Hand-over after the visit to the welding-cell integrator.

They sell small laser-welding cells through dealers to metal shops of five to thirty people, and want a floor-mounted six-axis robot arm for welding and handling. They expect to take 500 a year.

**Work.** 10 kg at the tool flange and 1,500 mm reach to the wrist centre. Repeatability within ±0.1 mm. Their programs assume these travels and top speeds:
- waist ±165°, 163°/s
- shoulder 95° forward, 70° back, 148°/s
- elbow 85° down, 75° up, 223°/s
- forearm roll ±180°, 250°/s
- wrist bend ±115°, 270°/s
- tool twist ±360°, 337°/s

**Fits.** The tool side is ISO 9409-1-40-4-M6. The base bolts to a pedestal plate 450 mm square; the cable end may overhang one side. Their cabinet runs on 220 V single phase, holds the servo drivers, and ends in one size 16 B heavy-duty plug. Some customers bolt a small wire feeder on top of the arm, near the elbow.

**Surroundings.** Grinding dust, spatter and some splashing at the tool: IP50 for the body, IP54 for the wrist. No cable may hang outside the arm, because it snags and burns.

**Small shops.** They place the arm with a workshop hoist, so it must stay under 180 kg. Power cuts are common: the arm must hold its pose and still know it afterwards. Greasing and other routine service must be possible with the arm bolted down, by the dealer's fitter.

**Price.** Works cost of the arm without cabinet should stay under €6,500.

**Our means.** Machining, sheet metal, welding, gear cutting, painting and assembly in house. Outside we can call on foundries, forges, plastics and rubber moulders, extruders, heat treaters, electronics assemblers, and the usual drive, bearing and cable suppliers.

**Design reasoning**

**What the shoulder has to hold**

The reach splits into 170 mm from the waist axis to the shoulder, a 665 mm upper arm, and a forearm whose wrist centre lies 645 mm ahead of the elbow and 165 mm above it. Stretched out, that is 170 + 665 + √(645² + 165²) = 1,501 mm. The flange lies another 112 mm on.

The worst static case is the arm level with 10 kg on the flange. I estimate 18 kg for the upper arm, 16 kg for the elbow and 11 kg for forearm and wrist. The shoulder then holds 9.81 × (18 × 0.33 + 16 × 0.70 + 11 × 1.10 + 10 × 1.44) = 428 N m. A size 50 cycloidal reducer gives 495 N m rated and 1,237 N m peak. The 67 N m left over is what 10 kg more at the elbow would use up, so the structural castings beyond the shoulder are aluminium A356. Base and turret stay in iron, where mass costs no holding torque.

At 3,000 rpm the asked speeds fix the ratios: 121 at the shoulder and 81 at the elbow. The elbow holds an estimated 130 N m, of which the payload is 98 × 0.78 = 76, against 205 N m rated. The waist drive holds no weight; accelerating the stretched arm takes an estimated 280 N m, still to be tested, against 490 N m.

I consider a forked upper arm that holds the elbow from both sides. It needs a second bearing bored in line and shuts in the motor. One arm on the far side leaves the near side free, so the shoulder and elbow motors lie on their joints' axes and come out sideways. The price is that the reducers' own main bearings take every tilting moment, at the shoulder up to about the 280 N m with which the waist accelerates the arm. The upper arm is a closed box with 6 mm walls, about 140 by 66 mm at its waist. Even the full 428 N m over its 80 cm³ section modulus gives only about 5 MPa, so stiffness and casting set the walls.

**Getting the cables through**

With no cable outside, every joint up to the forearm needs a way through it. Hollow joint modules with motor and reducer in one would be neatest, but I don't expect six of them to fit a €6,500 arm. I use ordinary flange-mounted servos and find the room beside them.

At the waist the motor stands off the axis. A 20-tooth pinion drives a 68-tooth centre gear on a hollow 32.54:1 reducer, 110.6 in all, and the harness rises through a sleeve of 32 mm bore. The 230 mm motor has to stand under the hood, so the reducer sits in a well 27 mm deep in the base drum, which leaves about 3 mm above the motor.

At shoulder and elbow a solid reducer is cheaper than a hollow one. The harness goes past it through an arc slot 17.5 mm wide that spans the joint's travel, 165° and 160°. Greased nylon liners keep it off the castings, screw holes and motor edges, with at least 14.5 mm between them. Guides on the upper arm limit its bend to a 36 mm radius.

The forearm roll has its 400 W motor beside the axis, with a belt to a hollow strain wave reducer: 50 × 36/25 = 72. A motor in line would block the bore. An acetal tube with an 18 mm bore keeps the harness off the fast shaft.

**Two drives in a thin forearm**

Wrist motors behind the elbow would need nested shafts through the bore that I have just given to the cables. A motor in the nose would lengthen the hand and send a cable across the wrist bend. So both motors lie crosswise in the forearm, and no wire passes the bend axis. The 200 W motor drives the bend by belt and a flat 80:1 strain wave reducer. The 100 W motor drives the twist by belt, a mitre pair and a 50:1 reducer. Bending also turns the twist train, and the controller has to make up for it.

The twist belt passes behind the bend motor, 106 mm from that motor's flange. The motor must therefore be of a short type, 103 mm long. That ties us to few suppliers.

The payload asks 98 × 0.112 = 11 N m at the bend, rated 24. It asks about the same of the roll when the wrist is bent square, rated 51.

**Making five hundred a year**

Base, turret, upper arm, elbow, forearm, wrist body and the metal covers are sand castings. Dies for pieces this size are hard to repay at 500 a year, and cores give the hollow shapes. They ask for about 1.2° of draft, mostly 3 mm of stock on milled faces and openings for the core prints; the upper arm's two openings are closed with sheet caps. The base is plain cast iron. The turret carries the waist's stop lug and two buffer pads, so it is ductile iron, which takes blows better. The aluminium structure is treated to T6.

The motor hood and elbow cap carry only themselves, so they are moulded in flame-retardant ABS, mostly 3 mm thick, with steel sleeves under their screws. Motor plates and brackets are laser-cut steel. The waist gears are hobbed and case hardened, and their flanks stay unground to save cost. That needs 0.2 mm of backlash, which at full reach is 0.2 / 68 / 32.54 × 1,500 = 0.14 mm of play.

Servos, reducers, belts, bearings and mitre gears are bought. Every motor has a brake and an absolute encoder. Two lithium cells behind the connector panel keep the turn counts, and diodes let one be changed at a time.

**Putting it together and keeping it running**

The waist reducer goes into the turret, a felt ring onto the drum's rim, the turret onto the base, and the screws in from below. The waist motor drops in from above. Then come the shoulder reducer, liners, motor, buffers and upper arm. Elbow and forearm are built on the bench and screwed on whole. The harness is threaded last, before panel and covers.

Grease goes in at one port of each cycloidal reducer and leaves by a drilled way to the outside, so it is changed with the arm anchored. The belts lie under covers, and their motor plates slide in slots for tension. Changing the roll belt means parting four small plugs, after which roll, bend and twist must be set to their zero notches again. Exchanging the waist reducer or the felt ring under the turret means taking the arm off its pedestal.

**Against the brief**

- Payload 10 kg: met on estimated masses, 428 of 495 N m at the shoulder. This counts the load at the flange face. Standing still, the bend drive allows its centre roughly 100 mm further out.
- Reach: met, 1,501 mm.
- Travels: met. Rubber or polyurethane stops stand 1.5° past the range at waist, shoulder and elbow. The other three axes have controller limits only.
- Speeds: shoulder 148.8, roll 250, bend 270 and twist 341°/s are met, but the twist falls to 336, 1 short, while the bend runs against it at full speed. Waist and elbow miss by less than 1°/s at 3,000 rpm (162.7 and 222); they need 3,006 and 3,011 rpm, and the twist 3,012, so the cabinet's drivers must allow 3,012 rpm and the motors' maker must confirm it.
- Repeatability ±0.1 mm: to be tested. The waist gears' play alone takes ±0.07 mm when the approach side changes, so fine seams should be approached from one side. The reducers' lost motion comes on top, 0.44 mm at full reach for each arc minute at the waist, and must be added up from the makers' data.
- Tool flange: met, four M6 on a 40 mm circle, spigot 50 h8. 220 V and 16 B plug: motors and inlet match; the plug's contact modules and pin order must be agreed with the integrator.
- Pedestal: met. The foot is 394 mm across, and of the base only the connector box overhangs.
- Wire feeder: four M6 threads on top of the elbow. With full payload the shoulder has only 67 / (9.81 × 0.8) = 8.5 kg left for it, so its mass must be asked of the buyer.
- Mass under 180 kg: met on paper. It is specified at 161 kg, which is what my link estimates add up to, and must still be weighed. The mass centre lies ahead of the two eyebolts, so lifting also needs a sling round the shoulder barrel.
- IP50 and IP54: to be tested. Felt rings, gaskets, O-rings and lip seals serve them. Spatter needs a welding trial. Grinding dust would get in through the 2 mm gap at the waist, so the turret's skirt has a land over the drum's rim and a felt ring between the two, at the price of a little drag. The two eyebolt holes drain into the skirt, so screw plugs close them and come out only for lifting.
- No outside cables: met for the arm's own wiring. The welding head's fibre or hoses have no way through the arm yet; one must be designed once the integrator names them.
- Power cuts: brakes and backup cells serve them, but their ratings aren't shown. The shoulder's brake needs at least 428 / 121 = 3.5 N m; its data sheet and the cells' life have to be checked.
- Service while bolted down: met for grease, belts and cells, missed for the waist's felt ring, which wears. It needs a form that can be changed from outside.
- Cost: not costed; suppliers' quotes for 500 a year must be set against the €6,500. Sand castings, ordinary servos, one motor type for waist and shoulder, and unground gear flanks serve it.

The stops are a weak spot, and at shoulder and elbow the need to hold a full-speed blow is missed. I estimate that a shoulder or elbow buffer absorbs about 20 J, while a full-speed blow at the shoulder carries about 156 J, and the motor's spinning rotor adds an estimated 30 J. The controller must keep the arm off the stops at speed, and buffers are replaced after a hard hit. If it fails, a stop may break and the arm swing on into someone. Before release, the shoulder and elbow stops must be made to take the whole full-speed blow and the motor's push without loss of travel, and the waist's stop must be worked out for its own. For that, the buffers' stroke and the strength of blocks, lugs and castings have to be worked out. The model doesn't have these changes yet: it still has the present stops at waist, shoulder and elbow.

design.py (build123d, millimetres) builds the pieces and their assembly, and ends with product, the parts list, where each made piece names the folder of its shop programs. Part 1 of 4:

FILE: design.py
"""Six-axis welding and handling arm: 10 kg payload, 1,500 mm reach, all axes at their zero marks."""

import math
from bisect import bisect
from functools import cache
from itertools import accumulate
from typing import NamedTuple

from build123d import *


ADD, CUT, KEEP = Mode.ADD, Mode.SUBTRACT, Mode.INTERSECT
PITCH = {3: 0.5, 4: 0.7, 5: 0.8, 6: 1.0, 8: 1.25, 10: 1.5}
CLEARANCE = {3: 3.4, 4: 4.5, 5: 5.5, 6: 6.6, 8: 9, 10: 11}
CAP_HEAD = {3: (5.5, 2.5), 4: (7, 3), 5: (8.5, 4), 6: (10, 5), 8: (13, 6), 10: (16, 8)}  # ISO 4762: head, key
STOCK, DRAFT, LEAD, SLIP = 3, math.tan(math.radians(1.2)), 0.5, 0.04  # on cast faces; lead-in; play of a pilot
EDGE_BREAK = 0.4  # on the castings' milled edges that a hand meets; covers and plates are tumbled

# Ways that a face may look. The arm points to the front; its upper arm is on the far side.
UP, DOWN, NEAR, FAR = Rot(0, 0, 0), Rot(180, 0, 0), Rot(90, 0, 0), Rot(-90, 0, 0)
FRONT, REAR = Rot(0, 0, -90) * NEAR, Rot(0, 0, 90) * NEAR


def at(way, x=0, y=0, z=0):
    return Pos(x, y, z) * way


def polar(r, angle):
    return r * math.cos(math.radians(angle)), r * math.sin(math.radians(angle))


def circle_of(count, d, first=0):
    return [polar(d / 2, first + 360 * k / count) for k in range(count)]


def both_sides(points):
    """The points, then their mirror images about the x axis in reverse."""
    return [*points, *((p[0], -p[1], *p[2:]) for p in reversed(points) if p[1])]


def oblong(x0, x1, y0, y1, r):
    return [(x0, y0, r), (x1, y0, r), (x1, y1, r), (x0, y1, r)]


class Bolts(NamedTuple):
    """A row of cap screws. face: the tapped face, looking toward the heads; grip: what they clamp; wall: if tapped through."""
    face: Location
    points: list
    d: int
    length: int
    grip: float
    wall: float = 0

    @property
    def thread(self):
        return self.wall + 2 * PITCH[self.d] + 0.1 if self.wall else self.length - self.grip + 1.5 * PITCH[self.d] + 0.3

    def spots(self, lift=0, origin=Pos()):
        return [origin.inverse() * self.face * Pos(x, y, lift) for x, y in self.points]


class Bore(NamedTuple):
    """A round cut in a casting, from a face down to a depth; stock lies above that face, cored is what is hollow already."""
    face: Location
    d: float
    depth: float
    cored: float = 0
    stock: float = 0
    fit: bool = False


class Flat(NamedTuple):
    """A face that is milled within an outline of rounded corners."""
    face: Location
    corners: list
    stock: float = STOCK


class Way(NamedTuple):
    """An arc slot that is milled through a wall, between two angles."""
    face: Location
    radius: float
    angles: tuple
    depth: float


class Gland(NamedTuple):
    """A groove in a face, for a thin O-ring of this bore."""
    face: Location
    bore: float

    @property
    def walls(self):
        return [(self.bore + THIN_RING + side * THIN_GROOVE) / 2 for side in (-1, 1)]


class Liner(NamedTuple):
    """The two shells that line a harness way. apron, shroud: (radius, y) where the outer and the inner one end beside the motor; foot_r, feet: where the inner one is screwed to the motor's seat;
    notch: how far off its middle the shroud is cut back, behind the harness's tie, to pass the bracket's boss."""
    joint: Location
    way: float
    angles: tuple
    apron: tuple
    shroud: tuple
    foot_r: float
    feet: tuple
    notch: float

    @property
    def place(self):  # x points to the middle of the way
        return self.joint * FAR * Rot(Z=sum(self.angles) / 2)

    @property
    def half(self):
        return (self.angles[1] - self.angles[0]) / 2


class Pin(NamedTuple):
    """An ISO 8734 dowel, or a diamond pin that locates across x only. face looks out of the piece that it is pressed into."""
    face: Location
    d: float = 6
    depth: float = 8
    diamond: bool = False

    @property
    def piece(self):
        return "Diamond pin" if self.diamond else DOWEL_PIECES[self.d]

    @property
    def slip(self):
        """The hole in the other piece."""
        return Pin(self.face * DOWN, self.d + 0.05, self.depth + 0.2)


class Servo(NamedTuple):
    """length: from the flange's face to the rear, with brake and encoder; tail."""
    watts: int
    frame: int
    length: int
    tail: int
    flange: int
    pilot: int
    circle: int
    screw: int
    shaft: int
    reach: int
    shoulder: int
    grams: int
    amps: float

    @property
    def holes(self):
        return circle_of(4, self.circle, 45)

    @property
    def back(self):
        return self.tail - self.length

    @property
    def spigot(self):
        return 5 if self.frame > 80 else 3

    @property
    def tapped(self):
        return 2 * END_THREAD[self.shaft] + 4


class Cycloid(NamedTuple):
    """Flange, body and carrier diameters; spigot, body and carrier ends from the seat; screws as (count, circle, size, length)."""
    flange: int
    body: int
    carrier: int
    spigot: int
    end: int
    output: int
    case_screws: tuple
    output_screws: tuple

    @property
    def face_ring(self):
        return self.output_screws[1] - 19


class Belt(NamedTuple):
    """HTD 5M, 9 wide: teeth on the motor, teeth driven, length."""
    motor: int
    driven: int
    length: int

    @property
    def centres(self):
        free = self.length - BELT_PITCH * (self.motor + self.driven) / 2
        return round((free + math.sqrt(free**2 - 2 * ((self.driven - self.motor) * BELT_PITCH / math.pi) ** 2)) / 4, 1)


# ---------------------------------------------------------------- axes
SHOULDER_OFFSET, SHOULDER_HEIGHT, UPPER_ARM, ELBOW_RISE, FOREARM, HAND = 170, 505, 665, 165, 645, 112
J2 = Pos(-SHOULDER_OFFSET, 0, SHOULDER_HEIGHT)
J3 = J2 * Pos(Z=UPPER_ARM)
J4 = J3 * Pos(Z=ELBOW_RISE)
J5 = J4 * Pos(X=-FOREARM)

# ---------------------------------------------------------------- bought drives, with shaft ends, seals and sockets to the maker's order
SERVO_1800 = Servo(1800, 110, 230, 45, 10, 95, 130, 8, 19, 45, 16, 9000, 7.0)
SERVO_1000 = Servo(1000, 80, 180, 36, 8, 70, 90, 6, 19, 45, 16, 4200, 5.0)
SERVO_400 = Servo(400, 60, 135, 34, 7, 50, 70, 5, 14, 25, 7, 1900, 2.6)
SERVO_200 = Servo(200, 60, 103, 34, 7, 50, 70, 5, 14, 25, 7, 1250, 1.5)  # the short type: the twist belt passes behind it
SERVO_100 = Servo(100, 40, 125, 56, 5, 30, 46, 4, 8, 25, 7, 800, 1.1)
TERMINAL_LENGTH, SOCKET_BEHIND = 23, 13  # from the square body's back
TERMINALS = {110: (88, 67, 20), 80: (56, 8, 33.5), 60: (39, 8, 25), 40: (38, 30, 6.5)}  # by frame: encoder cap across; the sockets' mouths beside it, out and sideways
KEYS, KEY_PLAY = {8: (3, 5.2), 10: (3, 6.2), 14: (5, 9), 19: (6, 12)}, 0.3  # DIN 6885, by shaft: width, top from the axis; room over it
END_THREAD = {8: 3, 10: 3, 14: 5, 19: 6}
RV_WAIST = Cycloid(222, 182, 160, 13, 42, 50, (8, 208, 8, 30), (9, 118, 10, 35))
RV_SHOULDER = Cycloid(170, 142, 128, 5, 54, 62, (16, 157, 6, 35), (9, 96, 10, 35))
RV_ELBOW = Cycloid(133, 110, 98, 5, 54, 62, (16, 123, 5, 35), (9, 72, 8, 35))
RV_FLANGE, RV_WALL = 20, 20
O_RING, RING_GROOVE, RING_DEPTH = 2, 2.7, 1.6  # cord and groove at the reducers: squeezed 20%
THIN_RING, THIN_GROOVE, THIN_DEPTH = 1.5, 2, 1.2  # cord and counterbore at the motors and the cable sleeve: squeezed 20%
BELT_PITCH, BELT_WIDTH, BELT_BACK, PITCH_LINE = 5, 9, 1.7, 0.57
BELT_J4, BELT_J5, BELT_J6 = Belt(25, 36, 270), Belt(24, 20, 335), Belt(18, 19, 435)
GROOVE_DEPTH, GROOVE_ROOT, GROOVE_TIP, GROOVE_FLARE = 2.2, 1.6, 0.5, 6  # HTD 5M groove: depth, root and tip radius, degrees of each flank
PULLEY_HUB, PULLEY_RIM, PULLEY_FACE = 8, 1.5, 11
PULLEY_LENGTH, SHORT_PULLEY, PULLEY_WEB = PULLEY_HUB + PULLEY_FACE, 13.5, 4

# ---------------------------------------------------------------- base
FOOT_TOP, FOOT_RELIEF, FOOT_PAD = 22, 3, 100
FOOT_SIDE = [(434, 0, -260), (191, 112, 6), (191, 141, 6), (141, 191, 6), (112, 191, 6)]
ANCHORS = [(i * a, j * b) for a, b in ((176, 134), (134, 176)) for i in (1, -1) for j in (1, -1)]  # for M16
ANCHOR_HOLE, DOWELS, DOWEL_HOLE = 18, circle_of(4, 438, 45), 8
BASE_TOP = 216
DECK_TOP, DECK_UNDER, DECK_RIM, WELL_R = 189, 163, 171, 133  # the deck is the floor of a well in the drum, and thins from its hub to the wall
FLOOR, FLOOR_D = at(DOWN, z=7), 332
BOX_END, BOX_HALF, BOX_TOP = 284, 96, 192
STOP_X, STOP_HALF, STOP_LENGTH, STOP_HEIGHT, STOP_PAD, STOP_SCREWS = 170, 14, 32, 52, 10, 223
STOP_SEAT, STOP_SOCKET, STOP_BOSS = Pos(STOP_X, 0, BOX_TOP + 1), 34, 27  # the block stands in a socket, whose walls take the blow
WAIST_RANGE, OVERRUN, LUG_R = (-165, 165), 1.5, 169  # each stop is met so many degrees past its range
ZERO_R, ZERO_BOSS = 150, 199  # a 6 mm pin goes up through this boss into the turret when J1 is at zero
PANEL, PANEL_THICK = at(REAR, BOX_END, 0, (FOOT_TOP + BOX_TOP) / 2), 5
INLET, INLET_CUTOUT = Pos(-45, 0), oblong(-17.5, 17.5, -43, 43, 2)  # size 16 B: cut-out 35 x 86, screws 32 x 103
BOARD_ON_PANEL, BOARD_SIZE, BOARD_THICK, STANDOFF = Pos(35, 28), (60, 44), 1.6, 8
BOARD_HOLES = [(x, y) for x in (-25, 25) for y in (-17, 17)]
BOARD = PANEL * BOARD_ON_PANEL * at(DOWN, z=-STANDOFF)
EARTH_BAR, EARTH_BAR_SIZE, EARTH_WAYS, EARTH_PITCH = PANEL * at(DOWN, -10), (9, 102, 9), 12, 6.5

# ---------------------------------------------------------------- waist
SKIRT_EDGE, SKIRT_CEILING, LAND_R = 218, 266, 135  # the skirt's land reaches in over the drum's rim, with a felt ring between them
WAIST_SEAT = DECK_UNDER + RV_WALL + RV_WAIST.output  # the drive lies low enough for its motor to stand under the hood
MOTOR_DECK = WAIST_SEAT + 72
# The flanks stay as quenched. The pair's 0.2 of backlash bears 0.27 of centre error: run-out takes 0.1 of that, growth 0.09, the pilot and the two seats 0.04.
MODULE, PINION_TEETH, WHEEL_TEETH, BACKLASH = 2, 20, 68, 0.1  # off each gear's teeth
WAIST_CENTRES = MODULE * (PINION_TEETH + WHEEL_TEETH) / 2
WHEEL_Z, WHEEL_FACE, WHEEL_BORE, WHEEL_PILOT, PINION_FACE, PINION_LENGTH = WAIST_SEAT + 27, 14, 56, 6, 17, 30
GEAR_BEARING, GEAR_ROOF = (50, 65, 7), WAIST_SEAT + 46  # 6810: carries the centre gear's upper end in the turret
GEAR_BOSS_R, GEAR_BOSS_TOP, DATUM_D = 42, GEAR_ROOF + 18, 47  # 10 of iron over that bearing's seat; the bore above it is the datum for the motor's pilot
SLEEVE_D, SLEEVE_FLANGE, SEAL_DEPTH = 40, 5, 10
WAIST_SEAL = (SLEEVE_D, 52, 7)
WAIST_RV, WAIST_MOTOR = at(DOWN, z=WAIST_SEAT), at(DOWN, WAIST_CENTRES, 0, MOTOR_DECK) * Rot(Z=180)
TURRET_WALL, SEAM_HALF, FACET_ANGLE = 8, 74, 13.5
TURRET_PLAN = both_sides([(-70, 0, 83), (-120, -76, 10), (100, -46, 40), (150, -29, 45), (96, 0, 100)])
TURRET_SIDE = [(-165, 272, 3), (148, 272, 3), (160, 292, 20), (204, 311, 3), (204, 353, 3), (154, 353, 3), (-70, 577, 60), (-122, 600, 3), (-165, 560, 3)]
SEAM_KNEE, SEAM_LOW = 152, 348
HOOD_SLOPE = Pos(SEAM_KNEE, 0, SEAM_LOW) * Rot(Y=45)
HOOD_WINDOW = oblong(-45, 158, -62, 62, 20)
POST_X, POST_Y, POST_TOP, FIXTURE_HOLE = 57, 122, 374, 6.6

# ---------------------------------------------------------------- shoulder and elbow: one stack across the arm
MOTOR_Y, RV_Y, BARREL_END, ARM_FACE, ARM_PARTING, ARM_BACK = 6, 32, 86, 88, 130, 168
SHOULDER_R, SHOULDER_ROOM, SHOULDER_MOUTH, SHOULDER_WAY = 110, 103, -110, 94
ELBOW_R, ELBOW_ROOM, ELBOW_MOUTH, ELBOW_WAY = 90, 84, -112, 75
SHOULDER_RANGE, ELBOW_RANGE = (-95, 70), (-85, 75)
MOTOR_SEAT = 1.4  # its diameter, in widths of the motor's frame
WAY_WIDTH = 17.5  # milled arc slots in which the sleeved harness swings with the upper arm
SHOULDER_ARC, ELBOW_ARC = (-90 + SHOULDER_RANGE[0], -90 + SHOULDER_RANGE[1]), (90 - ELBOW_RANGE[1], 90 - ELBOW_RANGE[0])
LINER_WALL, LINER_RIM, LINER_PLAY, LINER_EAR, LINER_BOSS, LINER_BLEND = 1, 2, 0.3, 22, 12, 40  # greased nylon shells keep the harness off the barrel, the slot, the reducer and the motor
SHUT_OFF = math.tan(math.radians(3))  # lean of the outer liners' long edges, along which the mould's halves shut on each other
LINERS = {"shoulder": Liner(J2, SHOULDER_WAY, SHOULDER_ARC, (98, -86), (75.5, -86), 66, (-32.5, 57.5), 43),
          "elbow": Liner(J3, ELBOW_WAY, ELBOW_ARC, (74, -86), (55, -86), 49, (-19, 9), 12)}
COMMA = [(0, 0, 106), (-36, -163, -60), (61, -119, 45)]
MOTOR_ROOM = 3  # behind each motor
SHOULDER_COVER, ELBOW_COVER = J2 * at(NEAR, y=SHOULDER_MOUTH), J3 * at(NEAR, y=ELBOW_MOUTH)
SHOULDER_RV, ELBOW_RV = J2 * at(FAR, y=RV_Y), J3 * at(FAR, y=RV_Y)
SHOULDER_MOTOR, ELBOW_MOTOR = J2 * at(FAR, y=MOTOR_Y) * Rot(Z=45), J3 * at(FAR, y=MOTOR_Y) * Rot(Z=-90)
ARM_OUTLINE = [(0, 0, 106), (0, UPPER_ARM, 87), (-429, 474, -380), (-1247, 400, -1200)]
ARM_WEB, ARM_RIB = ARM_FACE + 8, [(23, 80, 10), (23, UPPER_ARM - 66, 16)]
ARM_WALL, ARM_OPENING, ARM_CAP_D, ARM_CAP_THICK, GROMMET_LENGTH = 6, 126, 156, 3, 14
GROMMET_D, GROMMET_INSET, BUNDLE_D = 20, 1.5, 12.8
SHOULDER_GROMMET, ELBOW_GROMMET = J2 * at(FAR, 0, ARM_FACE, SHOULDER_WAY - GROMMET_INSET), J3 * at(FAR, 0, ARM_FACE, GROMMET_INSET - ELBOW_WAY)
# Where the harness leaves each bush, two cheeks limit its bend: on the side to which its slack bows, and on the other.
GUIDE_RADII, GUIDE_THROAT, GUIDE_SPAN, GUIDE_WALL, GUIDE_BACK, GUIDE_SCREW = (36, -200), 14, (2, 28), 2.5, -12, (27, 4.5)
GUIDES = {name: joint * Pos(0, ARM_FACE, way - GROMMET_INSET) * Rot(Z=180) for name, joint, way in (("shoulder guide", J2, SHOULDER_WAY), ("elbow guide", J3 * Rot(Y=180), ELBOW_WAY))}
FELT_SHEET = 2.4  # dust rings, squeezed to the 2 mm between drum and skirt, and between barrel and arm
FELT = at(FAR, y=(BARREL_END + ARM_FACE - FELT_SHEET) / 2)
BUFFER_Y, BUFFER_BLOCK, BUFFER_WALL = 63, (16, 44, 14), 12  # a steel block
BUFFER_THICK, BUFFER_JACKET, BUFFER_SKIRT, PAD_FLANK = 8, 2, 4, 9  # polyurethane, 95 Shore A, moulded round it: thick on the side that is struck, where it goes on down the cast pad's flank
SHOULDER_STOPS, ELBOW_STOPS, STRUCK_SIDES = (37, 240), (102, -102), (1, -1, -1, 1)  # rear and front, from the top
SHOULDER_LUG_TIP, SHOULDER_LUG_R, ELBOW_LUG_TIP, ELBOW_LUG_R = 46, 122, 64, 110  # the arm's stop lugs reach in under the hood's corner, and up to the elbow's neck
SHOULDER_PADS = [J2 * Rot(Y=a) * Pos(0, BUFFER_Y, SHOULDER_ROOM + BUFFER_WALL) for a in SHOULDER_STOPS]
ELBOW_PADS = [J3 * Rot(Y=a) * Pos(0, BUFFER_Y, ELBOW_ROOM + BUFFER_WALL) for a in ELBOW_STOPS]
BUFFER_PADS = dict(zip(("shoulder buffer rear", "shoulder buffer front", "elbow buffer rear", "elbow buffer front"), SHOULDER_PADS + ELBOW_PADS))
BUFFERS = [pad * Rot(Z=90 - 90 * side) for pad, side in zip(BUFFER_PADS.values(), STRUCK_SIDES)]
NOTCH_WIDTH, NOTCH_LENGTH = 3, 6  # zero marks: a key drops into the notches on both sides of a joint
COVER_WALL, PLASTIC_WALL, SCOOP = 4, 3, 5.5
SHOULDER_CROWN, ELBOW_CROWN = (servo.length - MOTOR_Y + mouth + MOTOR_ROOM + COVER_WALL for servo, mouth in ((SERVO_1800, SHOULDER_MOUTH), (SERVO_1000, ELBOW_MOUTH)))
LIMITER_D, LIMITER_HOLE, SHORT_LIMITER, LONG_LIMITER = 7, 6.9, 4, 13  # compression sleeves, as long as the plastic is thick
LIMITERS = {SHORT_LIMITER: "Short compression sleeve", LONG_LIMITER: "Long compression sleeve"}

# ---------------------------------------------------------------- elbow head
NOSE_X, ROLL_SEAT_X, BULKHEAD, PILLAR, PLATE = -127, -98, 12, 35, 5
HEAD_WALL = 6
# x on the roll axis, tilt, crown, three creases as (height, half width), keel
HEAD = [(-130, 0, 62, 5, 61.8, 0, 62, -5, 61.8, -62), (-112, 0, 68, 10, 66, 3, 66.5, -14, 64, -68),
        (-90, 0, 75, 26, 69, -11, 70, -38, 60, -76), (-55, 8, 84, 40, 70, -28, 70, -54, 58, -92),
        (5, 28, 102, 59, 70, -44, 70, -68, 59, -134), (79, 41, 130, 81, 70, -53, 70, -82, 61, -124)]
# height above the seam, then as the head
CAP = [(0, *HEAD[-1][2:]), (30, 101, 60, 68, -52, 68, -72, 57, -96), (50, 70, 36, 65, -47, 65, -58, 53, -70),
       (58, 44, 20, 58, -32, 58, -39, 47, -46), (62, 18, 8, 44, -10, 44, -15, 35, -20)]
CAP_LAND = 1.5  # the rim ends square, not in a feather edge
CAP_SEAM = J4 * Pos(X=HEAD[-1][0]) * Rot(Y=-HEAD[-1][1]) * REAR
# height above the elbow axis, front, rear, half width, corner radius
NECK = [(0, -82, 82, 60, 36), (35, -87, 88, 58, 42), (52, -90, 99, 56, 48), (70, -95, 112, 55, 50), (91, -108, 116, 55, 52), (104, -121, 112, 55, 53), (135, -123, 88, 55, 53)]
HEAD_BOSSES = [(-80, 84, 18), (-25, 101, 24)]  # x, top above the roll axis, half spacing of the M6 holes for a wire feeder
SIDE_PORT = J4 * at(NEAR, -80, -68.5)
ROLL_RV = J4 * at(FRONT, ROLL_SEAT_X)
ROLL_FLANGE, ROLL_SPIGOT, ROLL_OUTPUT, ROLL_FACE, ROLL_CIRCLE, ROLL_SHAFT, ROLL_SHOULDER = 110, 88, 72, 32, 101, 38, 18  # size 25
RING, RING_D, RING_WIDTH, RING_SPIGOT = J4 * at(FRONT, NOSE_X - 1), 127, 17, 76
ROLL_MOTOR = J4 * at(FRONT, ROLL_SEAT_X + BULKHEAD + PILLAR + PLATE, 0, -BELT_J4.centres) * Rot(Z=-90)

# ---------------------------------------------------------------- forearm and wrist, from the wrist centre
ROOT_X, ROOT_D, ROOT_THICK = FOREARM + NOSE_X - 1 - RING_WIDTH, 128, 11
# x, half width, half height, fullness
FOREARM_ROWS = [(60, 58, 60, 4.5), (205, 59, 59.5, 4.5), (252, 56, 51, 3), (291, 46, 43.5, 2.2), (329, 41, 41, 2), (435, 42.5, 42.5, 2), (462, 48, 48, 2), (481, 57, 57, 2), (491, 62.5, 62.5, 2)]
FOREARM_WALL, CHEEK_R, CHEEK_LENGTH, CHEEK_OUT, FORK_HALF, FORK_DEPTH, FORK_CORNER = 5.5, 58, 190, 62, 40.5, 70, 12
LEDGE_Y, BEND_SEAT_Y, BRIDGE_X, BRIDGE_Y = 45, 49, 258, -9
BEND_RV = J5 * at(NEAR, y=BEND_SEAT_Y)
BEND_FLANGE, BEND_NOSE, BEND_OUTPUT, BEND_FACE = 90, 70, 50, 13  # flat size 20
BEND_RING = 33  # this O-ring lies round the output screws, whose holes open into the bevel pair's grease
BEND_MOTOR, TWIST_MOTOR = J5 * at(FAR, BELT_J5.centres, LEDGE_Y), J5 * at(NEAR, BELT_J6.centres, -LEDGE_Y)
GASKET, GASKET_SHEET = 0.8, 1  # squeezed, and as cut
OVALS = [J5 * at(NEAR, y=-CHEEK_OUT), J5 * at(FAR, y=CHEEK_OUT)]
WRIST_HALF, WRIST_R, WRIST_FACE, WRIST_FRONT, WRIST_BORE, WRIST_FLOOR = 38, 33, 52, 60, 36, 28
CROSS, NOSE = J5 * NEAR, J5 * FRONT  # the two bevel shafts, from their common apex
MITRE_MODULE, MITRE_TEETH, MITRE_FACE, MITRE_TOE, MITRE_BACK, SHIM = 1.5, 20, 6, 11.7, 28, 0.5  # shims behind each gear set the mesh
BEVELS = [CROSS, NOSE * Rot(Z=180 / MITRE_TEETH)]
BEVEL_SHAFT, BEVEL_ENDS, CARTRIDGE_END, KEYS_AT, KEY_LENGTH = 10, (12, 73), 52, (20, 66.5), 10
# Bevel pair and twist reducer share one grease room and its outlet, through open bearings. This seal keeps the grease from the twist belt
CROSS_SEAL, CROSS_SEAL_AT, TRUNNION_FACE, TRUNNION_END = (15, 24, 5), CARTRIDGE_END + 1, 54, 58.5
SMALL_BEARING, FORK_BEARING, FORK_BEARING_Y = (10, 22, 6), (55, 72, 9), 42.5  # 6900 and 6811
FORK_FLOAT = 0.5  # between the fork bearing's outer ring and the shoulder that keeps it from creeping off the trunnion
TWIST_RV = NOSE * Pos(Z=WRIST_FRONT)
TWIST_FLANGE, TWIST_NOSE, TWIST_SPIGOT, TWIST_OUTPUT, TWIST_FACE = 79, 59, 48, 40, 36
TOOL_FACE, TOOL_THICK = NOSE * Pos(Z=HAND), 18
TOOL_SPIGOT, TOOL_SPIGOT_BAND, TOOL_RECESS = 49.98, [-0.019, 0.02], 25  # ISO 9409-1-40-4-M6: 50 h8, drawn at the middle of its band, and 25 H7

# ---------------------------------------------------------------- cable brackets: tongue to screws, tongue length
SHEET, BRACKET_WIDTH, TIE_FROM_END = 1.5, 24, 8
TALL_BRACKET, LONG_BRACKET, SHORT_BRACKET, STUB_BRACKET = (33, 137, BRACKET_WIDTH), (33, 70, BRACKET_WIDTH), (11, 40, 18), (11, 22, 18)  # from tongue to screws, height, width
TIE_BAR, TIE_BAR_REACH, TIE_BAR_THICK, TRUNK_R = at(DOWN, z=18), 136, 3, 9
BASE_BRACKET, TURRET_BRACKET = (at(UP, 0, -TRUNK_R, z) * Rot(Z=-90) for z in (TIE_BAR.position.Z, MOTOR_DECK))  # both tie the harness on the waist's axis
ROLL_BRACKET = J4 * at(REAR, ROLL_SEAT_X + BULKHEAD + PILLAR + PLATE, 0, 4.5) * Rot(Z=90)
CELL_BRACKET = PANEL * at(DOWN, 20, -35)
# These two tie the harness in line with the gap between the liners, and its slack bows away from their tongues.
SHOULDER_BRACKET = SHOULDER_COVER * Rot(Z=-24) * Pos(-5, 87)
ELBOW_BRACKET = ELBOW_COVER * Rot(Z=160) * at(DOWN, -5, 65, SHEET)


def bracket_screws(place, size, lift=Pos(), length=10, wall=0):
    return Bolts(place * lift, both_sides([(size[0], size[2] / 4)]), 4, length, SHEET, wall)


def case_screws(place, rv):
    count, circle, d, length = rv.case_screws
    return Bolts(place, circle_of(count, circle, 180 / count), d, length, RV_FLANGE)


def output_screws(place, rv, washer=0):
    count, circle, d, length = rv.output_screws
    return Bolts(place * Pos(Z=rv.output), circle_of(count, circle, 20), d, length, RV_WALL + washer)


def motor_screws(place, servo, length, wall=0):
    return Bolts(place * DOWN, servo.holes, servo.screw, length, servo.flange, wall)


def sleeved_screws(face, points, sleeve=SHORT_LIMITER, length=12):
    return Bolts(face, points, 4, length, sleeve + WASHER[4][2])


def limiter_length(row):
    return round(row.grip - WASHER[row.d][2])


def end_screw(face, shaft, proud):
    """Draws a keyed hub, which stands proud of the shaft's end, against its shoulder."""
    d = END_THREAD[shaft]
    return Bolts(face, [(0, 0)], d, 10 if d == 3 else 12, proud + END_WASHER[d][2])


# ---------------------------------------------------------------- every screwed joint: class 12.9, zinc flake; metal is joined to metal with anaerobic thread locker
# On cast aluminium they are tightened as class 8.8: M4 3, M5 6, M6 10, M8 25, M10 49 N m.
# Through plastics, screw and washer bear on a steel sleeve, at 2 N m; these take a cyanoacrylate locker, as the anaerobic kind cracks ABS.
# Earth screws take no locker: a serrated conical washer locks each, and keeps its tinned lug pressed on a bare, masked face under contact grease.
WASHER = {4: (4.3, 9, 0.8), 5: (5.3, 10, 1), 6: (6.4, 12, 1.6), 8: (8.4, 16, 1.6), 10: (10.5, 20, 2)}  # ISO 7089, hardened to 300 HV
END_WASHER = {3: (3.2, 13, 1.5), 5: (5.3, 20, 1.5)}
CONTACT_WASHER = {5: (5.1, 10, 1)}  # NF E 25-511, 1.5 high when free; as pressed flat, without its teeth
SCREWS = {
    "panel": Bolts(PANEL, both_sides([(-84, 75), (0, 75), (84, 75)]), 8, 16, PANEL_THICK + WASHER[8][2]),
    "inlet": Bolts(PANEL * INLET * Pos(Z=PANEL_THICK), both_sides([(-16, 51.5), (16, 51.5)]), 4, 8, 4, PANEL_THICK),
    "board": Bolts(BOARD, BOARD_HOLES, 3, 6, BOARD_THICK),
    "cell bracket": bracket_screws(CELL_BRACKET, LONG_BRACKET, length=6, wall=PANEL_THICK),
    "tie bar": Bolts(TIE_BAR, both_sides([(0, TIE_BAR_REACH)]), 4, 10, TIE_BAR_THICK),
    "base bracket": bracket_screws(BASE_BRACKET, LONG_BRACKET, length=6, wall=TIE_BAR_THICK),
    "turret bracket": bracket_screws(TURRET_BRACKET, TALL_BRACKET),
    "earth bar": Bolts(EARTH_BAR, both_sides([(0, 46)]), 4, 14, EARTH_BAR_SIZE[2], PANEL_THICK),
    "earth": Bolts(at(DOWN, 90, -48, DECK_UNDER - 8), [(0, 0)], 5, 10, CONTACT_WASHER[5][2]),
    "turret earth": Bolts(at(UP, 20, 46, MOTOR_DECK), [(0, 0)], 5, 10, CONTACT_WASHER[5][2]),
    "arm earth": Bolts(SHOULDER_RV * Pos(31, 0, RV_SHOULDER.output + RV_WALL), [(0, 0)], 5, 10, CONTACT_WASHER[5][2]),
    "elbow earth": Bolts(J3 * at(NEAR, -12, MOTOR_Y, 48), [(0, 0)], 5, 10, CONTACT_WASHER[5][2]),
    "forearm earth": Bolts(J5 * at(FAR, 178, LEDGE_Y, 36), [(0, 0)], 5, 10, CONTACT_WASHER[5][2], 10),
    "floor": Bolts(FLOOR, circle_of(8, FLOOR_D - 16, 22.5), 4, 8, SHEET),
    "near stop": Bolts(at(NEAR, STOP_X, -STOP_HALF, STOP_SCREWS), both_sides([(0, 8)]), 5, 10, SHEET),
    "far stop": Bolts(at(FAR, STOP_X, STOP_HALF, STOP_SCREWS), both_sides([(0, 8)]), 5, 10, SHEET),
    "sleeve": Bolts(at(DOWN, z=DECK_UNDER), circle_of(3, 54, 60), 4, 12, SLEEVE_FLANGE),
    "waist case": case_screws(WAIST_RV, RV_WAIST),
    "waist output": output_screws(WAIST_RV, RV_WAIST),
    "wheel": Bolts(at(UP, z=WHEEL_Z), circle_of(6, 74), 5, 16, WHEEL_FACE - 6),
    "pinion": Bolts(WAIST_MOTOR * Pos(Z=SERVO_1800.reach), [(0, 0)], 6, 16, 3),
    "waist motor": motor_screws(WAIST_MOTOR, SERVO_1800, 20),
    "hood top": sleeved_screws(at(UP, -43, 0, 538), both_sides([(0, 65)]), LONG_LIMITER, 20),
    "hood rear": sleeved_screws(at(UP, 176, 0, SEAM_LOW), both_sides([(0, 56)])),
    "shoulder case": case_screws(SHOULDER_RV, RV_SHOULDER),
    "shoulder output": output_screws(SHOULDER_RV, RV_SHOULDER, WASHER[10][2]),
    "shoulder motor": motor_screws(SHOULDER_MOTOR, SERVO_1800, 20),
    "shoulder input": Bolts(SHOULDER_MOTOR * Pos(Z=SERVO_1800.reach), [(0, 0)], 6, 30, 17),
    "shoulder bracket": bracket_screws(SHOULDER_BRACKET, SHORT_BRACKET),
    "shoulder cover": Bolts(SHOULDER_COVER, [polar(100, a) for a in (0, 90, 180, 258)], 5, 60, 50),
    "way port": Bolts(J2 * Pos(0, 70, SHOULDER_R - 1.3), [(0, 0)], 5, 5, 0, 8),  # blanks the hole through which the harness sleeve is greased
    "elbow way port": Bolts(J3 * at(DOWN, 0, 70, 1.3 - ELBOW_R), [(0, 0)], 5, 5, 0, 8),
    **{name: Bolts(pad, [(0, -13), (0, 2)], 8, 25, BUFFER_BLOCK[2], BUFFER_WALL) for name, pad in BUFFER_PADS.items()},
    "lower cap": Bolts(J2 * at(FAR, y=ARM_BACK), circle_of(6, 142), 4, 10, ARM_CAP_THICK),
    "upper cap": Bolts(J3 * at(FAR, y=ARM_BACK), circle_of(6, 142), 4, 10, ARM_CAP_THICK),
    "elbow case": case_screws(ELBOW_RV, RV_ELBOW),
    "elbow output": output_screws(ELBOW_RV, RV_ELBOW, WASHER[8][2]),
    "elbow motor": motor_screws(ELBOW_MOTOR, SERVO_1000, 20),
    "elbow input": Bolts(ELBOW_MOTOR * Pos(Z=SERVO_1000.reach), [(0, 0)], 6, 30, 17),
    "elbow bracket": bracket_screws(ELBOW_BRACKET, STUB_BRACKET, at(DOWN, z=SHEET)),
    "elbow cover": Bolts(ELBOW_COVER, circle_of(4, 144, 45), 5, 60, 50),
    "elbow cap": sleeved_screws(CAP_SEAM, [(x * side, y) for x, y in ((24, 116), (56, -72)) for side in (1, -1)]),
    **{name: sleeved_screws(place * FAR, [(side * GUIDE_SCREW[0], GUIDE_SCREW[1]) for side in (1, -1)]) for name, place in GUIDES.items()},
    **{f"{name} outer liner": sleeved_screws(liner.place * Pos(Z=RV_Y), both_sides([polar(liner.way, liner.half + LINER_EAR)])) for name, liner in LINERS.items()},
    **{f"{name} inner liner": sleeved_screws(liner.place * at(DOWN, z=MOTOR_Y), [polar(liner.foot_r, -a) for a in liner.feet]) for name, liner in LINERS.items()},
    "roll case": Bolts(ROLL_RV, circle_of(12, ROLL_CIRCLE), 4, 20, 10, BULKHEAD + STOCK),
    "roll output": Bolts(ROLL_RV * Pos(Z=ROLL_FACE), circle_of(8, 54, 22.5), 5, 20, 12),
    "roll motor": motor_screws(ROLL_MOTOR, SERVO_400, 12, PLATE),
    "roll pulley": Bolts(ROLL_RV * at(DOWN, z=PULLEY_WEB - ROLL_SHOULDER - PULLEY_LENGTH), circle_of(6, 32.5), 3, 10, PULLEY_WEB),
    "roll plate": Bolts(J4 * at(REAR, ROLL_SEAT_X + BULKHEAD + PILLAR), circle_of(4, ROLL_CIRCLE, 45), 5, 16, PLATE + WASHER[5][2]),
    "roll bracket": bracket_screws(ROLL_BRACKET, LONG_BRACKET, length=6, wall=PLATE),
    "root": Bolts(RING * Pos(Z=RING_WIDTH), circle_of(6, 113, 30), 6, 25, ROOT_THICK + WASHER[6][2], RING_WIDTH),
    "bend case": Bolts(BEND_RV * DOWN, circle_of(8, 81), 4, 14, 6, BEND_SEAT_Y - FORK_HALF),
    "bend output": Bolts(BEND_RV * Pos(Z=BEND_FACE), circle_of(6, 25, 30), 5, 16, 8 + WASHER[5][2]),
    "bend motor": motor_screws(BEND_MOTOR, SERVO_200, 12, PLATE),
    "bend plate": Bolts(BEND_MOTOR, both_sides([(-14, 38), (14, 38)]), 4, 14, PLATE + WASHER[4][2], 10),
    "twist motor": motor_screws(TWIST_MOTOR, SERVO_100, 10, PLATE),
    "twist plate": Bolts(TWIST_MOTOR, both_sides([(-10, 34), (10, 34)]), 4, 14, PLATE + WASHER[4][2], 10),
    "trunnion": Bolts(CROSS * Pos(Z=WRIST_HALF), circle_of(4, 45, 45), 3, 20, 12),
    "twist case": Bolts(NOSE * Pos(Z=WRIST_FACE), circle_of(8, 70, 22.5), 3, 25, 8 + WRIST_FRONT - WRIST_FACE),
    **{f"{name} motor end": end_screw(place * Pos(Z=servo.reach), servo.shaft, servo.shoulder + PULLEY_LENGTH - servo.reach)
       for name, place, servo in (("roll", ROLL_MOTOR, SERVO_400), ("bend", BEND_MOTOR, SERVO_200), ("twist", TWIST_MOTOR, SERVO_100))},
    **{f"{name} pulley end": end_screw(J5 * way * Pos(Z=BEVEL_ENDS[1]), BEVEL_SHAFT, WRIST_FRONT + SHORT_PULLEY - BEVEL_ENDS[1]) for name, way in (("bend", FAR), ("twist", NEAR))},
    **{f"{name} gear end": end_screw(place * at(DOWN, z=BEVEL_ENDS[0]), BEVEL_SHAFT, BEVEL_ENDS[0] - MITRE_TOE) for name, place in zip(("cross", "nose"), BEVELS)},
    "twist input": Bolts(NOSE * Pos(Z=BEVEL_ENDS[1]), [(0, 0)], 3, 10, 3),
    "tool flange": Bolts(TWIST_RV * Pos(Z=TWIST_FACE), circle_of(6, 17), 4, 14, 5),
    **{name: Bolts(place, both_sides([(-52, 0), (34, 52), (133, 52), (211, 43)]), 4, 16, 8 + GASKET) for name, place in zip(("near oval", "far oval"), OVALS)},
}
EARTHS = [name for name in SCREWS if name.endswith("earth")]
SLEEVED = {"hood top": "Motor hood-1", "hood rear": "Motor hood-1", "shoulder guide": "Harness guide-1", "elbow guide": "Harness guide-2",
           **{name: f"{name.capitalize()}-1" for name in SCREWS if name.endswith(("elbow cap", "liner"))}}  # row: the plastic piece
WASHERED = ["panel", *SLEEVED, "shoulder output", "elbow output", "root", "bend output", "roll plate", "bend plate", "twist plate"]
SHAFT_ENDS = [name for name in SCREWS if name.endswith(" end")]
STOP_KEEPER = Bolts(STOP_SEAT * at(REAR, STOP_BOSS, 0, 6 - STOP_SOCKET), [(0, 0)], 8, 12, 0, STOP_BOSS - STOP_LENGTH / 2)  # set screw that keeps the block in its socket
PILLARS = Bolts(J4 * at(REAR, ROLL_SEAT_X + BULKHEAD), SCREWS["roll plate"].points, 5, 8, 0, BULKHEAD)
TOOL_THREADS = Bolts(TOOL_FACE, circle_of(4, 40, 45), 6, 9, 0)  # ISO 9409-1-40-4-M6
PINS = {  # they clock each link on its reducer, and take the blow on each buffer block
    **{name: Pin(SCREWS[f"{name} output"].face * at(DOWN, rv.output_screws[1] / 2), diamond=rv is RV_WAIST) for name, rv in (("waist", RV_WAIST), ("shoulder", RV_SHOULDER), ("elbow", RV_ELBOW))},
    "root": Pin(RING * Pos(48, 0, RING_WIDTH)),
    "roll": Pin(SCREWS["roll output"].face * at(DOWN, 27)),
    "bend": Pin(SCREWS["bend output"].face * at(DOWN, 21), 4, 5),
    "twist": Pin(SCREWS["tool flange"].face * at(DOWN, 16), 4, 5),
    **{name: Pin(pad * at(DOWN, y=14), 8) for name, pad in BUFFER_PADS.items()},
}
DOWEL_PIECES, DOWEL_GRIP = {4: "Small dowel", 6: "Dowel", 8: "Stop dowel"}, 0.006  # m6, on the radius
DIAMOND_HEAD, DIAMOND_LAND, DIAMOND_WAIST = 5.99, 1.5, 4.8  # the waist's pin lies furthest from its pilot: relieved so, the two bear 0.15 of error in their distance
DIAMOND_GRIP = 0.008  # n6, on the radius: its lands must not turn
BLOCK_DOWEL = PINS["shoulder buffer rear"]._replace(d=7.99)  # reamed under size: the dowel stays tight under repeated blows
TOOL_DOWEL = Pin(TOOL_FACE * Pos(Y=20))
BASE_ZERO, TURRET_ZERO = Pin(at(UP, -ZERO_R, 0, BASE_TOP), 6, BASE_TOP - ZERO_BOSS + 1), Pin(at(DOWN, -ZERO_R, 0, SKIRT_EDGE))
LIFTING_THREADS = Bolts(at(UP, POST_X, 0, POST_TOP), both_sides([(0, POST_Y)]), 10, 17, 0)  # for eyebolts, used with a sling round the shoulder barrel
FEEDER_THREADS = [Bolts(J4 * at(UP, x, 0, top), both_sides([(0, half)]), 6, 8, 0) for x, top, half in HEAD_BOSSES]
PLUGS = {  # grease fill and vent ports, the port for checking the roll belt, and the eyebolt holes
    "waist fill": Bolts(at(UP, 0, 42, MOTOR_DECK), [(0, 0)], 10, 8, 0, 26),
    "shoulder": Bolts(SHOULDER_RV * Pos(Z=RV_SHOULDER.output + RV_WALL), circle_of(2, 30, 90), 10, 8, 0, 14),
    "elbow": Bolts(ELBOW_RV * Pos(Z=RV_ELBOW.output + RV_WALL), circle_of(2, 30, 90), 10, 8, 0, 14),
    "head": Bolts(SIDE_PORT, [(0, 0)], 10, 8, 0, 10),
    "eyebolt": LIFTING_THREADS,
}
# Flush plugs and the drilled ways behind them. Each outlet lies beyond its reducer from the fill port, and leads to the outside
DRAIN_X, DRAIN_Y, DRAIN_Z, DUCT_D = 10, 39, DECK_UNDER + 11, 8.5
OUTLETS = {name: (Bolts(face, [(0, 0)], 10, 8, 0), depth) for name, face, depth in (
    ("waist outlet", at(FAR, DRAIN_X, 143.2, DRAIN_Z), 101),
    ("shoulder outlet", J2 * Rot(Y=202.5) * Pos(0, 17, SHOULDER_R - 0.4), 64),
    ("elbow outlet", J3 * at(REAR, ELBOW_R - 0.4, 17), 57),
    ("bevel fill", J5 * at(UP, z=WRIST_R), 17),
    ("bevel outlet", J5 * at(DOWN, z=-WRIST_R), 17),
    ("twist fill", SCREWS["tool flange"].face, 15))}


# ================================================================ sketches and features
def tangents(circles):
    """Anticlockwise round circles (x, y, r; r < 0 is hollow): for each, where the outline meets it, its middle, and where it leaves."""
    normals = []
    for (x0, y0, r0), (x1, y1, r1) in zip(circles, [*circles[1:], circles[0]]):
        normals.append(math.atan2(y1 - y0, x1 - x0) - math.acos((r0 - r1) / math.hypot(x1 - x0, y1 - y0)))
    arcs = []
    for k, (x, y, r) in enumerate(circles):
        start = normals[k - 1]
        sweep = (normals[k] - start) % math.tau - (math.tau if r < 0 else 0)
        arcs.append([(x + r * math.cos(start + f * sweep), y + r * math.sin(start + f * sweep)) for f in (0, 0.5, 1)])
    return arcs


def wrap(circles, inset=0):
    """A sketch of arcs and their tangents."""
    arcs = tangents([(x, y, r - inset) for x, y, r in circles])
    return Face(Wire([edge for arc, after in zip(arcs, [*arcs[1:], arcs[0]]) for edge in (Edge.make_three_point_arc(*arc), Edge.make_line(arc[2], after[0]))]))


def corner_circles(corners, inset=0):
    """The circles that round an anticlockwise polygon of (x, y, radius), moved in by inset."""
    circles = []
    for k, (x, y, r) in enumerate(corners):
        here = Vector(x, y)
        come, go = (here - Vector(corners[k - 1][:2])).normalized(), (Vector(corners[(k + 1) % len(corners)][:2]) - here).normalized()
        radius = max(r - inset, min(r, 3)) if come.cross(go).Z > 0 else -max(r + inset, min(r, 3))
        centre = here + Vector(-come.Y - go.Y, come.X + go.X) * ((inset + radius) / (1 + come.dot(go)))
        circles.append((centre.X, centre.Y, radius))
    return circles


def rounded(corners, inset=0):
    return wrap(corner_circles(corners, inset))


def disc(d):
    return Face(Wire.make_circle(d / 2))


def polygon(points):
    return Face(Wire.make_polygon(points))


def hexagon(across):
    return polygon(circle_of(6, across / math.cos(math.pi / 6)))


def arc_slot(way, width):
    with BuildSketch() as slot:
        with BuildLine():
            arc = CenterArc((0, 0), way.radius, way.angles[0], way.angles[1] - way.angles[0])
        SlotArc(arc, width)
    return slot.face()


def chamfered(profile):
    """A profile of (r, z) or (r, z, chamfer) as plain points."""
    points = []
    for k, (r, z, *size) in enumerate(profile):
        for other in (profile[k - 1], profile[(k + 1) % len(profile)]) if size else ():
            share = size[0] / math.dist(other[:2], (r, z))
            points.append((r + (other[0] - r) * share, z + (other[1] - z) * share))
        points += [] if size else [(r, z)]
    return points


def turned(profile, place=UP, mode=ADD):
    revolve(place * NEAR * polygon(chamfered(profile)), Axis(place), mode=mode)


def cast_round(profile, place=UP, mode=ADD):
    """A revolved body whose corners (r, z, radius) are filleted."""
    sketch = polygon([p[:2] for p in profile])
    for r, z, radius in (p for p in profile if len(p) == 3):
        sketch = sketch.fillet_2d(radius, [sketch.vertices().sort_by_distance((r, z, 0))[0]])
    revolve(place * NEAR * sketch, Axis(place), mode=mode)


def prism(sketch, z0, z1, places=UP, mode=ADD):
    solid = Solid.extrude(Pos(Z=z0) * sketch, (0, 0, z1 - z0))
    add([place * solid for place in (places if isinstance(places, list) else [places])], mode=mode)


def stack(levels, place=UP, mode=ADD, ruled=True):
    """A loft through (height, sketch)."""
    loft([place * Pos(Z=z) * sketch for z, sketch in levels], ruled=ruled, mode=mode)


def drafted(corners, z0, z1, place=UP, mode=ADD):
    """A block that narrows from z0 to z1."""
    stack([(z0, rounded(corners)), (z1, rounded(corners, abs(z1 - z0) * DRAFT))], place, mode)


def parted(corners, half, place, inset=0, mode=ADD):
    """A block that narrows to both sides of a parting."""
    stack([(z, wrap(corner_circles(corners, inset), abs(z) * DRAFT)) for z in (-half, 0, half)], place, mode)

def eased(rows, count):
    """Rows at even steps, on curves that pass through the given ones without overshooting."""
    steps = [math.hypot(b[0] - a[0], max(abs(v - u) for u, v in zip(a[1:], b[1:]))) for a, b in zip(rows, rows[1:])]
    rates = [[(v - u) / h for u, v in zip(a, b)] for a, b, h in zip(rows, rows[1:], steps)]
    slopes = [rates[0], *([2 * p * q / (p + q) if p * q > 0 else 0 for p, q in zip(a, b)] for a, b in zip(rates, rates[1:])), rates[-1]]
    run, out = [0, *accumulate(steps)], []
    for i in range(count):
        s = run[-1] * i / (count - 1)
        k = min(bisect(run, s), len(steps)) - 1
        t, h = (s - run[k]) / steps[k], steps[k]
        out.append([(1 + 2 * t) * (1 - t) ** 2 * a + t * (1 - t) ** 2 * h * p + t * t * (3 - 2 * t) * b + t * t * (t - 1) * h * q
                    for a, b, p, q in zip(rows[k], rows[k + 1], slopes[k], slopes[k + 1])])
    return out


def drill_point(d):
    return d / 2 * math.tan(math.radians(20))


def holes(profile, places):
    tool = Solid.revolve(NEAR * polygon(profile), 360, Axis.Z)
    add([place * tool for place in places], mode=CUT)


def tapped(rows, origin=Pos()):
    for row in (SCREWS[row] if isinstance(row, str) else row for row in rows):
        r, core, deep = row.d / 2, row.d - PITCH[row.d], row.thread + 2 * PITCH[row.d]
        holes([(0, 0.8), (r, 0.8), (r, -row.thread), (core / 2, -row.thread), (core / 2, -deep), (0, -deep - drill_point(core))], row.spots(0, origin))


def cleared(name, origin=Pos(), counterbore=0):
    """Clearance holes for a row of screws, or the seats of their sleeves; counterbored by a depth."""
    row = SCREWS[name]
    prism(disc(LIMITER_HOLE if name in SLEEVED else CLEARANCE[row.d]), -0.5, row.grip + 0.5, row.spots(0, origin), CUT)
    if counterbore:
        prism(disc(CAP_HEAD[row.d][0] + 1), 0, counterbore, row.spots(row.grip, origin), CUT)


def drilled(d, depth, places):
    holes([(0, 0), (d / 2, 0), (d / 2, -depth), (0, -depth - drill_point(d))], places)


def ducts(names, origin=Pos()):
    for row, depth in map(OUTLETS.get, names):
        r, core = row.d / 2, DUCT_D / 2
        holes([(0, 0.8), (r, 0.8), (r, -row.thread), (core, -row.thread), (core, -depth), (0, -depth - drill_point(DUCT_D))], row.spots(0, origin))


def reamed(pins, origin=Pos(), step=0.1):
    """On the mill the reamer stops short and leaves a step; in a jig it runs to the bottom."""
    for face, d, depth, _ in pins:
        r = d / 2
        holes([(0, 0), (r, 0), *[(r, -depth), (r - step, -depth)] * bool(step), (r - step, -depth - 1), (0, -depth - 1 - drill_point(d - 0.2))], [origin.inverse() * face])


def zero_notch(face, angle, floor):
    """A notch in the rim of a round face, from the radius floor outward."""
    return Flat(face * Rot(Z=angle) * Pos(Z=-NOTCH_LENGTH), oblong(floor, floor + 7, -NOTCH_WIDTH / 2, NOTCH_WIDTH / 2, 1.3), NOTCH_LENGTH)


def machined(cuts):
    for cut in cuts.values():
        if isinstance(cut, Flat):
            prism(rounded(cut.corners), 0, cut.stock + 1, cut.face, CUT)
        elif isinstance(cut, Way):
            prism(arc_slot(cut, WAY_WIDTH), -cut.depth, STOCK + 1, cut.face, CUT)
        elif isinstance(cut, Gland):
            prism(disc(2 * cut.walls[1]) - disc(2 * cut.walls[0]), -THIN_DEPTH, 0, cut.face, CUT)
        else:
            r, top = cut.d / 2, cut.stock + 1 if cut.stock else 0
            mouth = [(0, 0), (r + LEAD, 0), (r, -LEAD)] if cut.fit else [(0, top), (r, top)]
            holes([*mouth, (r, -cut.depth), (0, -cut.depth)], [cut.face])


def ring_seat(face, bore, cored):
    """The counterbore for an O-ring at the root of a pilot."""
    return Bore(face, bore + 2 * THIN_GROOVE, THIN_DEPTH, cored)


def blend(builder, radius):
    """Fillets the seams that the last feature made."""
    fillet(builder.edges(Select.NEW), radius)


# ================================================================ base
BASE_CUTS = {
    **{f"foot pad {k + 1}": Flat(DOWN * Rot(Z=90 * k), oblong(85, 210, 85, 210, 25)) for k in range(4)},
    "deck underside": Bore(at(DOWN, z=DECK_UNDER), 164, 0, 32, STOCK),
    "deck seal seat": ring_seat(SCREWS["sleeve"].face, SLEEVE_D, 32),
    "floor recess": Bore(FLOOR, FLOOR_D + 2, 0, 296, FLOOR.position.Z),
    **{f"tie bar boss {k + 1}": Flat(TIE_BAR * Rot(Z=180 * k), oblong(-19, 19, TIE_BAR_REACH - 20, TIE_BAR_REACH + 11, 10)) for k in range(2)},
    "earth boss": Bore(SCREWS["earth"].face, 22, 0, 0, STOCK),
    "top face": Bore(at(UP, z=BASE_TOP), 322, 0, 2 * WELL_R - 6, STOCK),
    "hub face": Bore(at(UP, z=DECK_TOP), RV_WAIST.body + 18, 0, 150, STOCK),
    "reducer pilot": Bore(at(UP, z=DECK_TOP), RV_WAIST.carrier, DECK_TOP - DECK_UNDER - RV_WALL, 32, fit=True),
    "sleeve bore": Bore(at(UP, z=DECK_UNDER + RV_WALL), SLEEVE_D, RV_WALL + 1, 32, fit=True),
    "stop seat": Flat(STOP_SEAT, oblong(-24, 26, -26, 26, 10)),
    "stop socket": Flat(STOP_SEAT * Pos(Z=-STOP_SOCKET), oblong(-STOP_LENGTH / 2 - 0.05, STOP_LENGTH / 2 + 0.05, -STOP_HALF - 0.05, STOP_HALF + 0.05, 6.2), STOP_SOCKET),
    "panel face": Flat(PANEL, oblong(-110, 110, -100, 100, 25), 6),
}


@cache
def base_skin():
    foot = [(*tuple(Vector(x, y).rotate(Axis.Z, 90 * k))[:2], r) for k in range(4) for x, y, r in FOOT_SIDE]
    with BuildPart() as skin:
        stack([(z, polygon(both_sides([(60, -BOX_HALF - wider), (BOX_END + stock, -BOX_HALF - wider)]))) for z, wider, stock in ((FOOT_TOP, 1.5, 4.8), (BOX_TOP, -2, 1.6))])
        fillet(skin.faces().sort_by(Axis.Z)[-1].edges().filter_by(Axis.X), 5)
        cast_round([(0, FOOT_TOP), (168, FOOT_TOP), (144, 158), (142.5, BASE_TOP + STOCK), (0, BASE_TOP + STOCK)])
        blend(skin, 6)
        cast_round([(0, DECK_TOP - STOCK), (76, DECK_TOP - STOCK), (77, DECK_TOP + STOCK), (93, DECK_TOP + STOCK), (97, DECK_TOP - 1, 4), (WELL_R, DECK_TOP - 1, 5),
                    (WELL_R + 1, BASE_TOP + 2 * STOCK), (0, BASE_TOP + 2 * STOCK)], mode=CUT)
        stack([(z, rounded(oblong(-20, 20 + flare, -18 - flare, 18 + flare, 4 + flare))) for z, flare in ((-3, 5), (STOCK, 0))], STOP_SEAT)
        drafted(oblong(-ZERO_R - 7, -135, -8, 8, 3), ZERO_BOSS, BASE_TOP + 2)
        stack([(FOOT_TOP, wrap(foot)), (-STOCK, wrap(foot, 0.6))])
        turned([(0, FOOT_TOP), (172, FOOT_TOP), (168.6, FOOT_TOP + 2), (166, FOOT_TOP + 7), (0, FOOT_TOP + 7)])
        stack([(FOOT_TOP + z, rounded(oblong(110, 185 - z, -BOX_HALF - cove, BOX_HALF + cove, 3))) for z, cove in ((0, 7), (2, 3.5), (7, 0.5))])  # cove between box and foot
        for turn in (0, 90):
            stack([(z, rounded(oblong(-220, 220, -half, half, 5))) for z, half in ((-STOCK, FOOT_PAD + 8), (FOOT_RELIEF, FOOT_PAD))], Rot(Z=turn), CUT)
    return skin.part


@cache
def base_room():
    with BuildPart() as room:
        prism(rounded(oblong(-87, 87, -78, 78, 8)), -200, -20, PANEL)
        prism(disc(2 * WELL_R + 22), DECK_UNDER - 5, BASE_TOP, mode=CUT)  # the drum's wall goes on round the deck, across the box
        cast_round([(0, -30), (149, -30), (150, FOOT_TOP), (158, FOOT_TOP + 10), (WELL_R, DECK_RIM, 10), (86, DECK_UNDER - STOCK), (16, DECK_UNDER - STOCK), (16, DECK_TOP), (0, DECK_TOP)])
        prism(rounded(oblong(-75, 75, -65, 65, 12)), -21, 10, PANEL)
        prism(rounded(oblong(-19, 19, -BOX_HALF, BOX_HALF, 8)), -26, 0, STOP_SEAT, CUT)  # beam that takes the stop's blow to both walls
        prism(rounded(oblong(-STOP_BOSS, STOP_BOSS, -32, 32, 10)), -STOP_SOCKET - 6, 0, STOP_SEAT, CUT)
        prism(rounded(oblong(-11, 11, TIE_BAR_REACH - 10, 170, 8)), -17, STOCK, [TIE_BAR, TIE_BAR * Rot(Z=180)], CUT)
        turned([(0, STOCK), (8, STOCK), (10, -20), (0, -20)], SCREWS["earth"].face, CUT)
        prism(disc(22), -64, 0, OUTLETS["waist outlet"][0].face, CUT)  # rib under the grease way
    return room.part


BASE_THREADS = ["panel", "tie bar", "earth", "sleeve", "floor"]
DRAIN_MOUTH, DRAIN_DEPTH = Pos(DRAIN_X, DRAIN_Y, DECK_UNDER + RV_WALL), 14


def make_base():
    with BuildPart() as base:
        add(base_skin())
        add(base_room(), mode=CUT)
        machined(BASE_CUTS)
        for points, d in ((ANCHORS, ANCHOR_HOLE), (DOWELS, DOWEL_HOLE)):
            prism(disc(d), 0, FOOT_TOP, [Pos(p) for p in points], CUT)
        cleared("waist output")
        reamed([PINS["waist"], BASE_ZERO])
        tapped([*BASE_THREADS, STOP_KEEPER])
        drilled(DUCT_D + 1.5, DRAIN_DEPTH, [DRAIN_MOUTH])
        ducts(["waist outlet"])
    return base.part


STOP_CORNERS = {f"corner {k}": Flat(at(DOWN, i * (STOP_LENGTH / 2 - 3), j * (STOP_HALF - 3), 1) * Rot(Z=math.degrees(math.atan2(-j, i))), oblong(0, 17, -13, 13, 8), STOP_SOCKET + 1)
                for k, (i, j) in enumerate(both_sides([(1, 1), (-1, 1)]), 1)}


def make_stop_block():
    with BuildPart() as block:
        with BuildSketch(Plane.XY.offset(-STOP_SOCKET)):
            Rectangle(STOP_LENGTH, 2 * STOP_HALF)
        extrude(amount=STOP_SOCKET + STOP_HEIGHT)
        machined(STOP_CORNERS)
        tapped(["near stop", "far stop"], STOP_SEAT)
    return block.part


@cache
def make_buffer_block():
    with BuildPart() as block:
        with BuildSketch():
            Rectangle(*BUFFER_BLOCK[:2])
        extrude(amount=BUFFER_BLOCK[2])
        cleared("shoulder buffer rear", SHOULDER_PADS[0])
        reamed([BLOCK_DOWEL], SHOULDER_PADS[0], step=0)
    return block.part


@cache
def make_buffer():
    x, y, face = BUFFER_BLOCK[0] / 2, BUFFER_BLOCK[1] / 2, BUFFER_BLOCK[0] / 2 + BUFFER_THICK
    with BuildPart() as buffer:
        drafted(oblong(-x - BUFFER_JACKET, face, -y - BUFFER_JACKET, y + BUFFER_JACKET, 1), 0, BUFFER_BLOCK[2])
        drafted(oblong(PAD_FLANK + 0.5, face, -y - BUFFER_JACKET, y + BUFFER_JACKET, 1), 0, -BUFFER_SKIRT)
        with BuildSketch():
            Rectangle(*BUFFER_BLOCK[:2])
        extrude(amount=BUFFER_BLOCK[2], mode=CUT)
    return buffer.part


# ================================================================ turret
def barrel_cuts(origin, rv, servo, radius, room, way, arc):
    """The seats of a coaxial motor and reducer, and the faces along which the harness glides."""
    return {
        "barrel end": Bore(origin * at(FAR, y=BARREL_END), 2 * radius + 20, 0, 2 * room - 24, STOCK),
        "reducer seat": Bore(origin * at(FAR, y=RV_Y), 2 * room - 5, 0, rv.body - 8, STOCK),
        "barrel wall": Bore(origin * at(FAR, y=BARREL_END), 2 * room, BARREL_END - RV_Y, 2 * room - 5),
        "harness way": Way(origin * at(FAR, y=RV_Y), way, arc, RV_Y - MOTOR_Y + STOCK + 0.5),
        "reducer pilot": Bore(origin * at(FAR, y=RV_Y), rv.body, rv.spigot + 1, servo.pilot - 6, fit=True),
        "motor bore": Bore(origin * at(FAR, y=RV_Y - rv.spigot - 1), servo.pilot, RV_Y - MOTOR_Y - 1, servo.pilot - 6, fit=True),
        "motor seat": Bore(origin * at(NEAR, y=MOTOR_Y), servo.frame * MOTOR_SEAT, 0, servo.pilot - 6, STOCK),
        "motor seal seat": ring_seat(origin * at(NEAR, y=MOTOR_Y), servo.pilot, servo.pilot - 6),
    }


def barrel_room(origin, rv, servo, room, way):
    """The reducer's side of a barrel, and the cored harness way, which flares toward the motor."""
    step, inner, seat = RV_Y - rv.spigot + 2, way.radius - WAY_WIDTH / 2, servo.frame * MOTOR_SEAT / 2
    turned([(0, 0), (servo.pilot / 2 - STOCK, 0), (servo.pilot / 2 - STOCK, step), (rv.body / 2 - STOCK, step), (rv.body / 2 - STOCK, RV_Y + STOCK),
            (room - 2, RV_Y + STOCK), (room - 2, BARREL_END + 6), (0, BARREL_END + 6)], origin * FAR)
    prism(arc_slot(way, WAY_WIDTH - 5), -RV_Y, 5, way.face)
    flare = polygon([(seat - 3, 1), (way.radius, 1), (way.radius, 18), (inner + 1, 14), (inner - 2, 8), (seat - 0.5, 7.5)])
    revolve(origin * FAR * Rot(Z=way.angles[0]) * NEAR * flare, Axis(origin * FAR), way.angles[1] - way.angles[0])


PAD_END = BUFFER_BLOCK[1] / 2 + 1


def buffer_pads(pads, sides, origin=Pos()):
    outline = [(-31, -16, 1), (31, -16, 1), (19, -8, 3), (PAD_FLANK, -BUFFER_SKIRT - 1.5, 1.5), (PAD_FLANK, STOCK, 2), (-11, STOCK, 3)]
    for pad, side in zip(pads, sides):  # each flares into the barrel's wall, to spread the blow
        drafted([(-x * side, *rest) for x, *rest in outline[::-side]], -PAD_END, BARREL_END + 2 - BUFFER_Y, origin.inverse() * pad * FAR * Rot(Z=180))


def buffer_seats(pads, origin=Pos()):
    return {f"buffer seat {k}": Flat(origin.inverse() * pad * at(FAR, y=-PAD_END - 1) * Rot(Z=180), oblong(-23, 23, 0, 17, 8), 2 * PAD_END + 1) for k, pad in enumerate(pads, 1)}


def inner_bosses(names, origin, radius, depth):
    """Takes the bosses round tapped holes out of a core."""
    holes([(0, 40), (radius, 40), (radius, 4 - depth), (radius - 4, -depth), (0, -depth)], [spot for name in names for spot in SCREWS[name].spots(0, origin)])
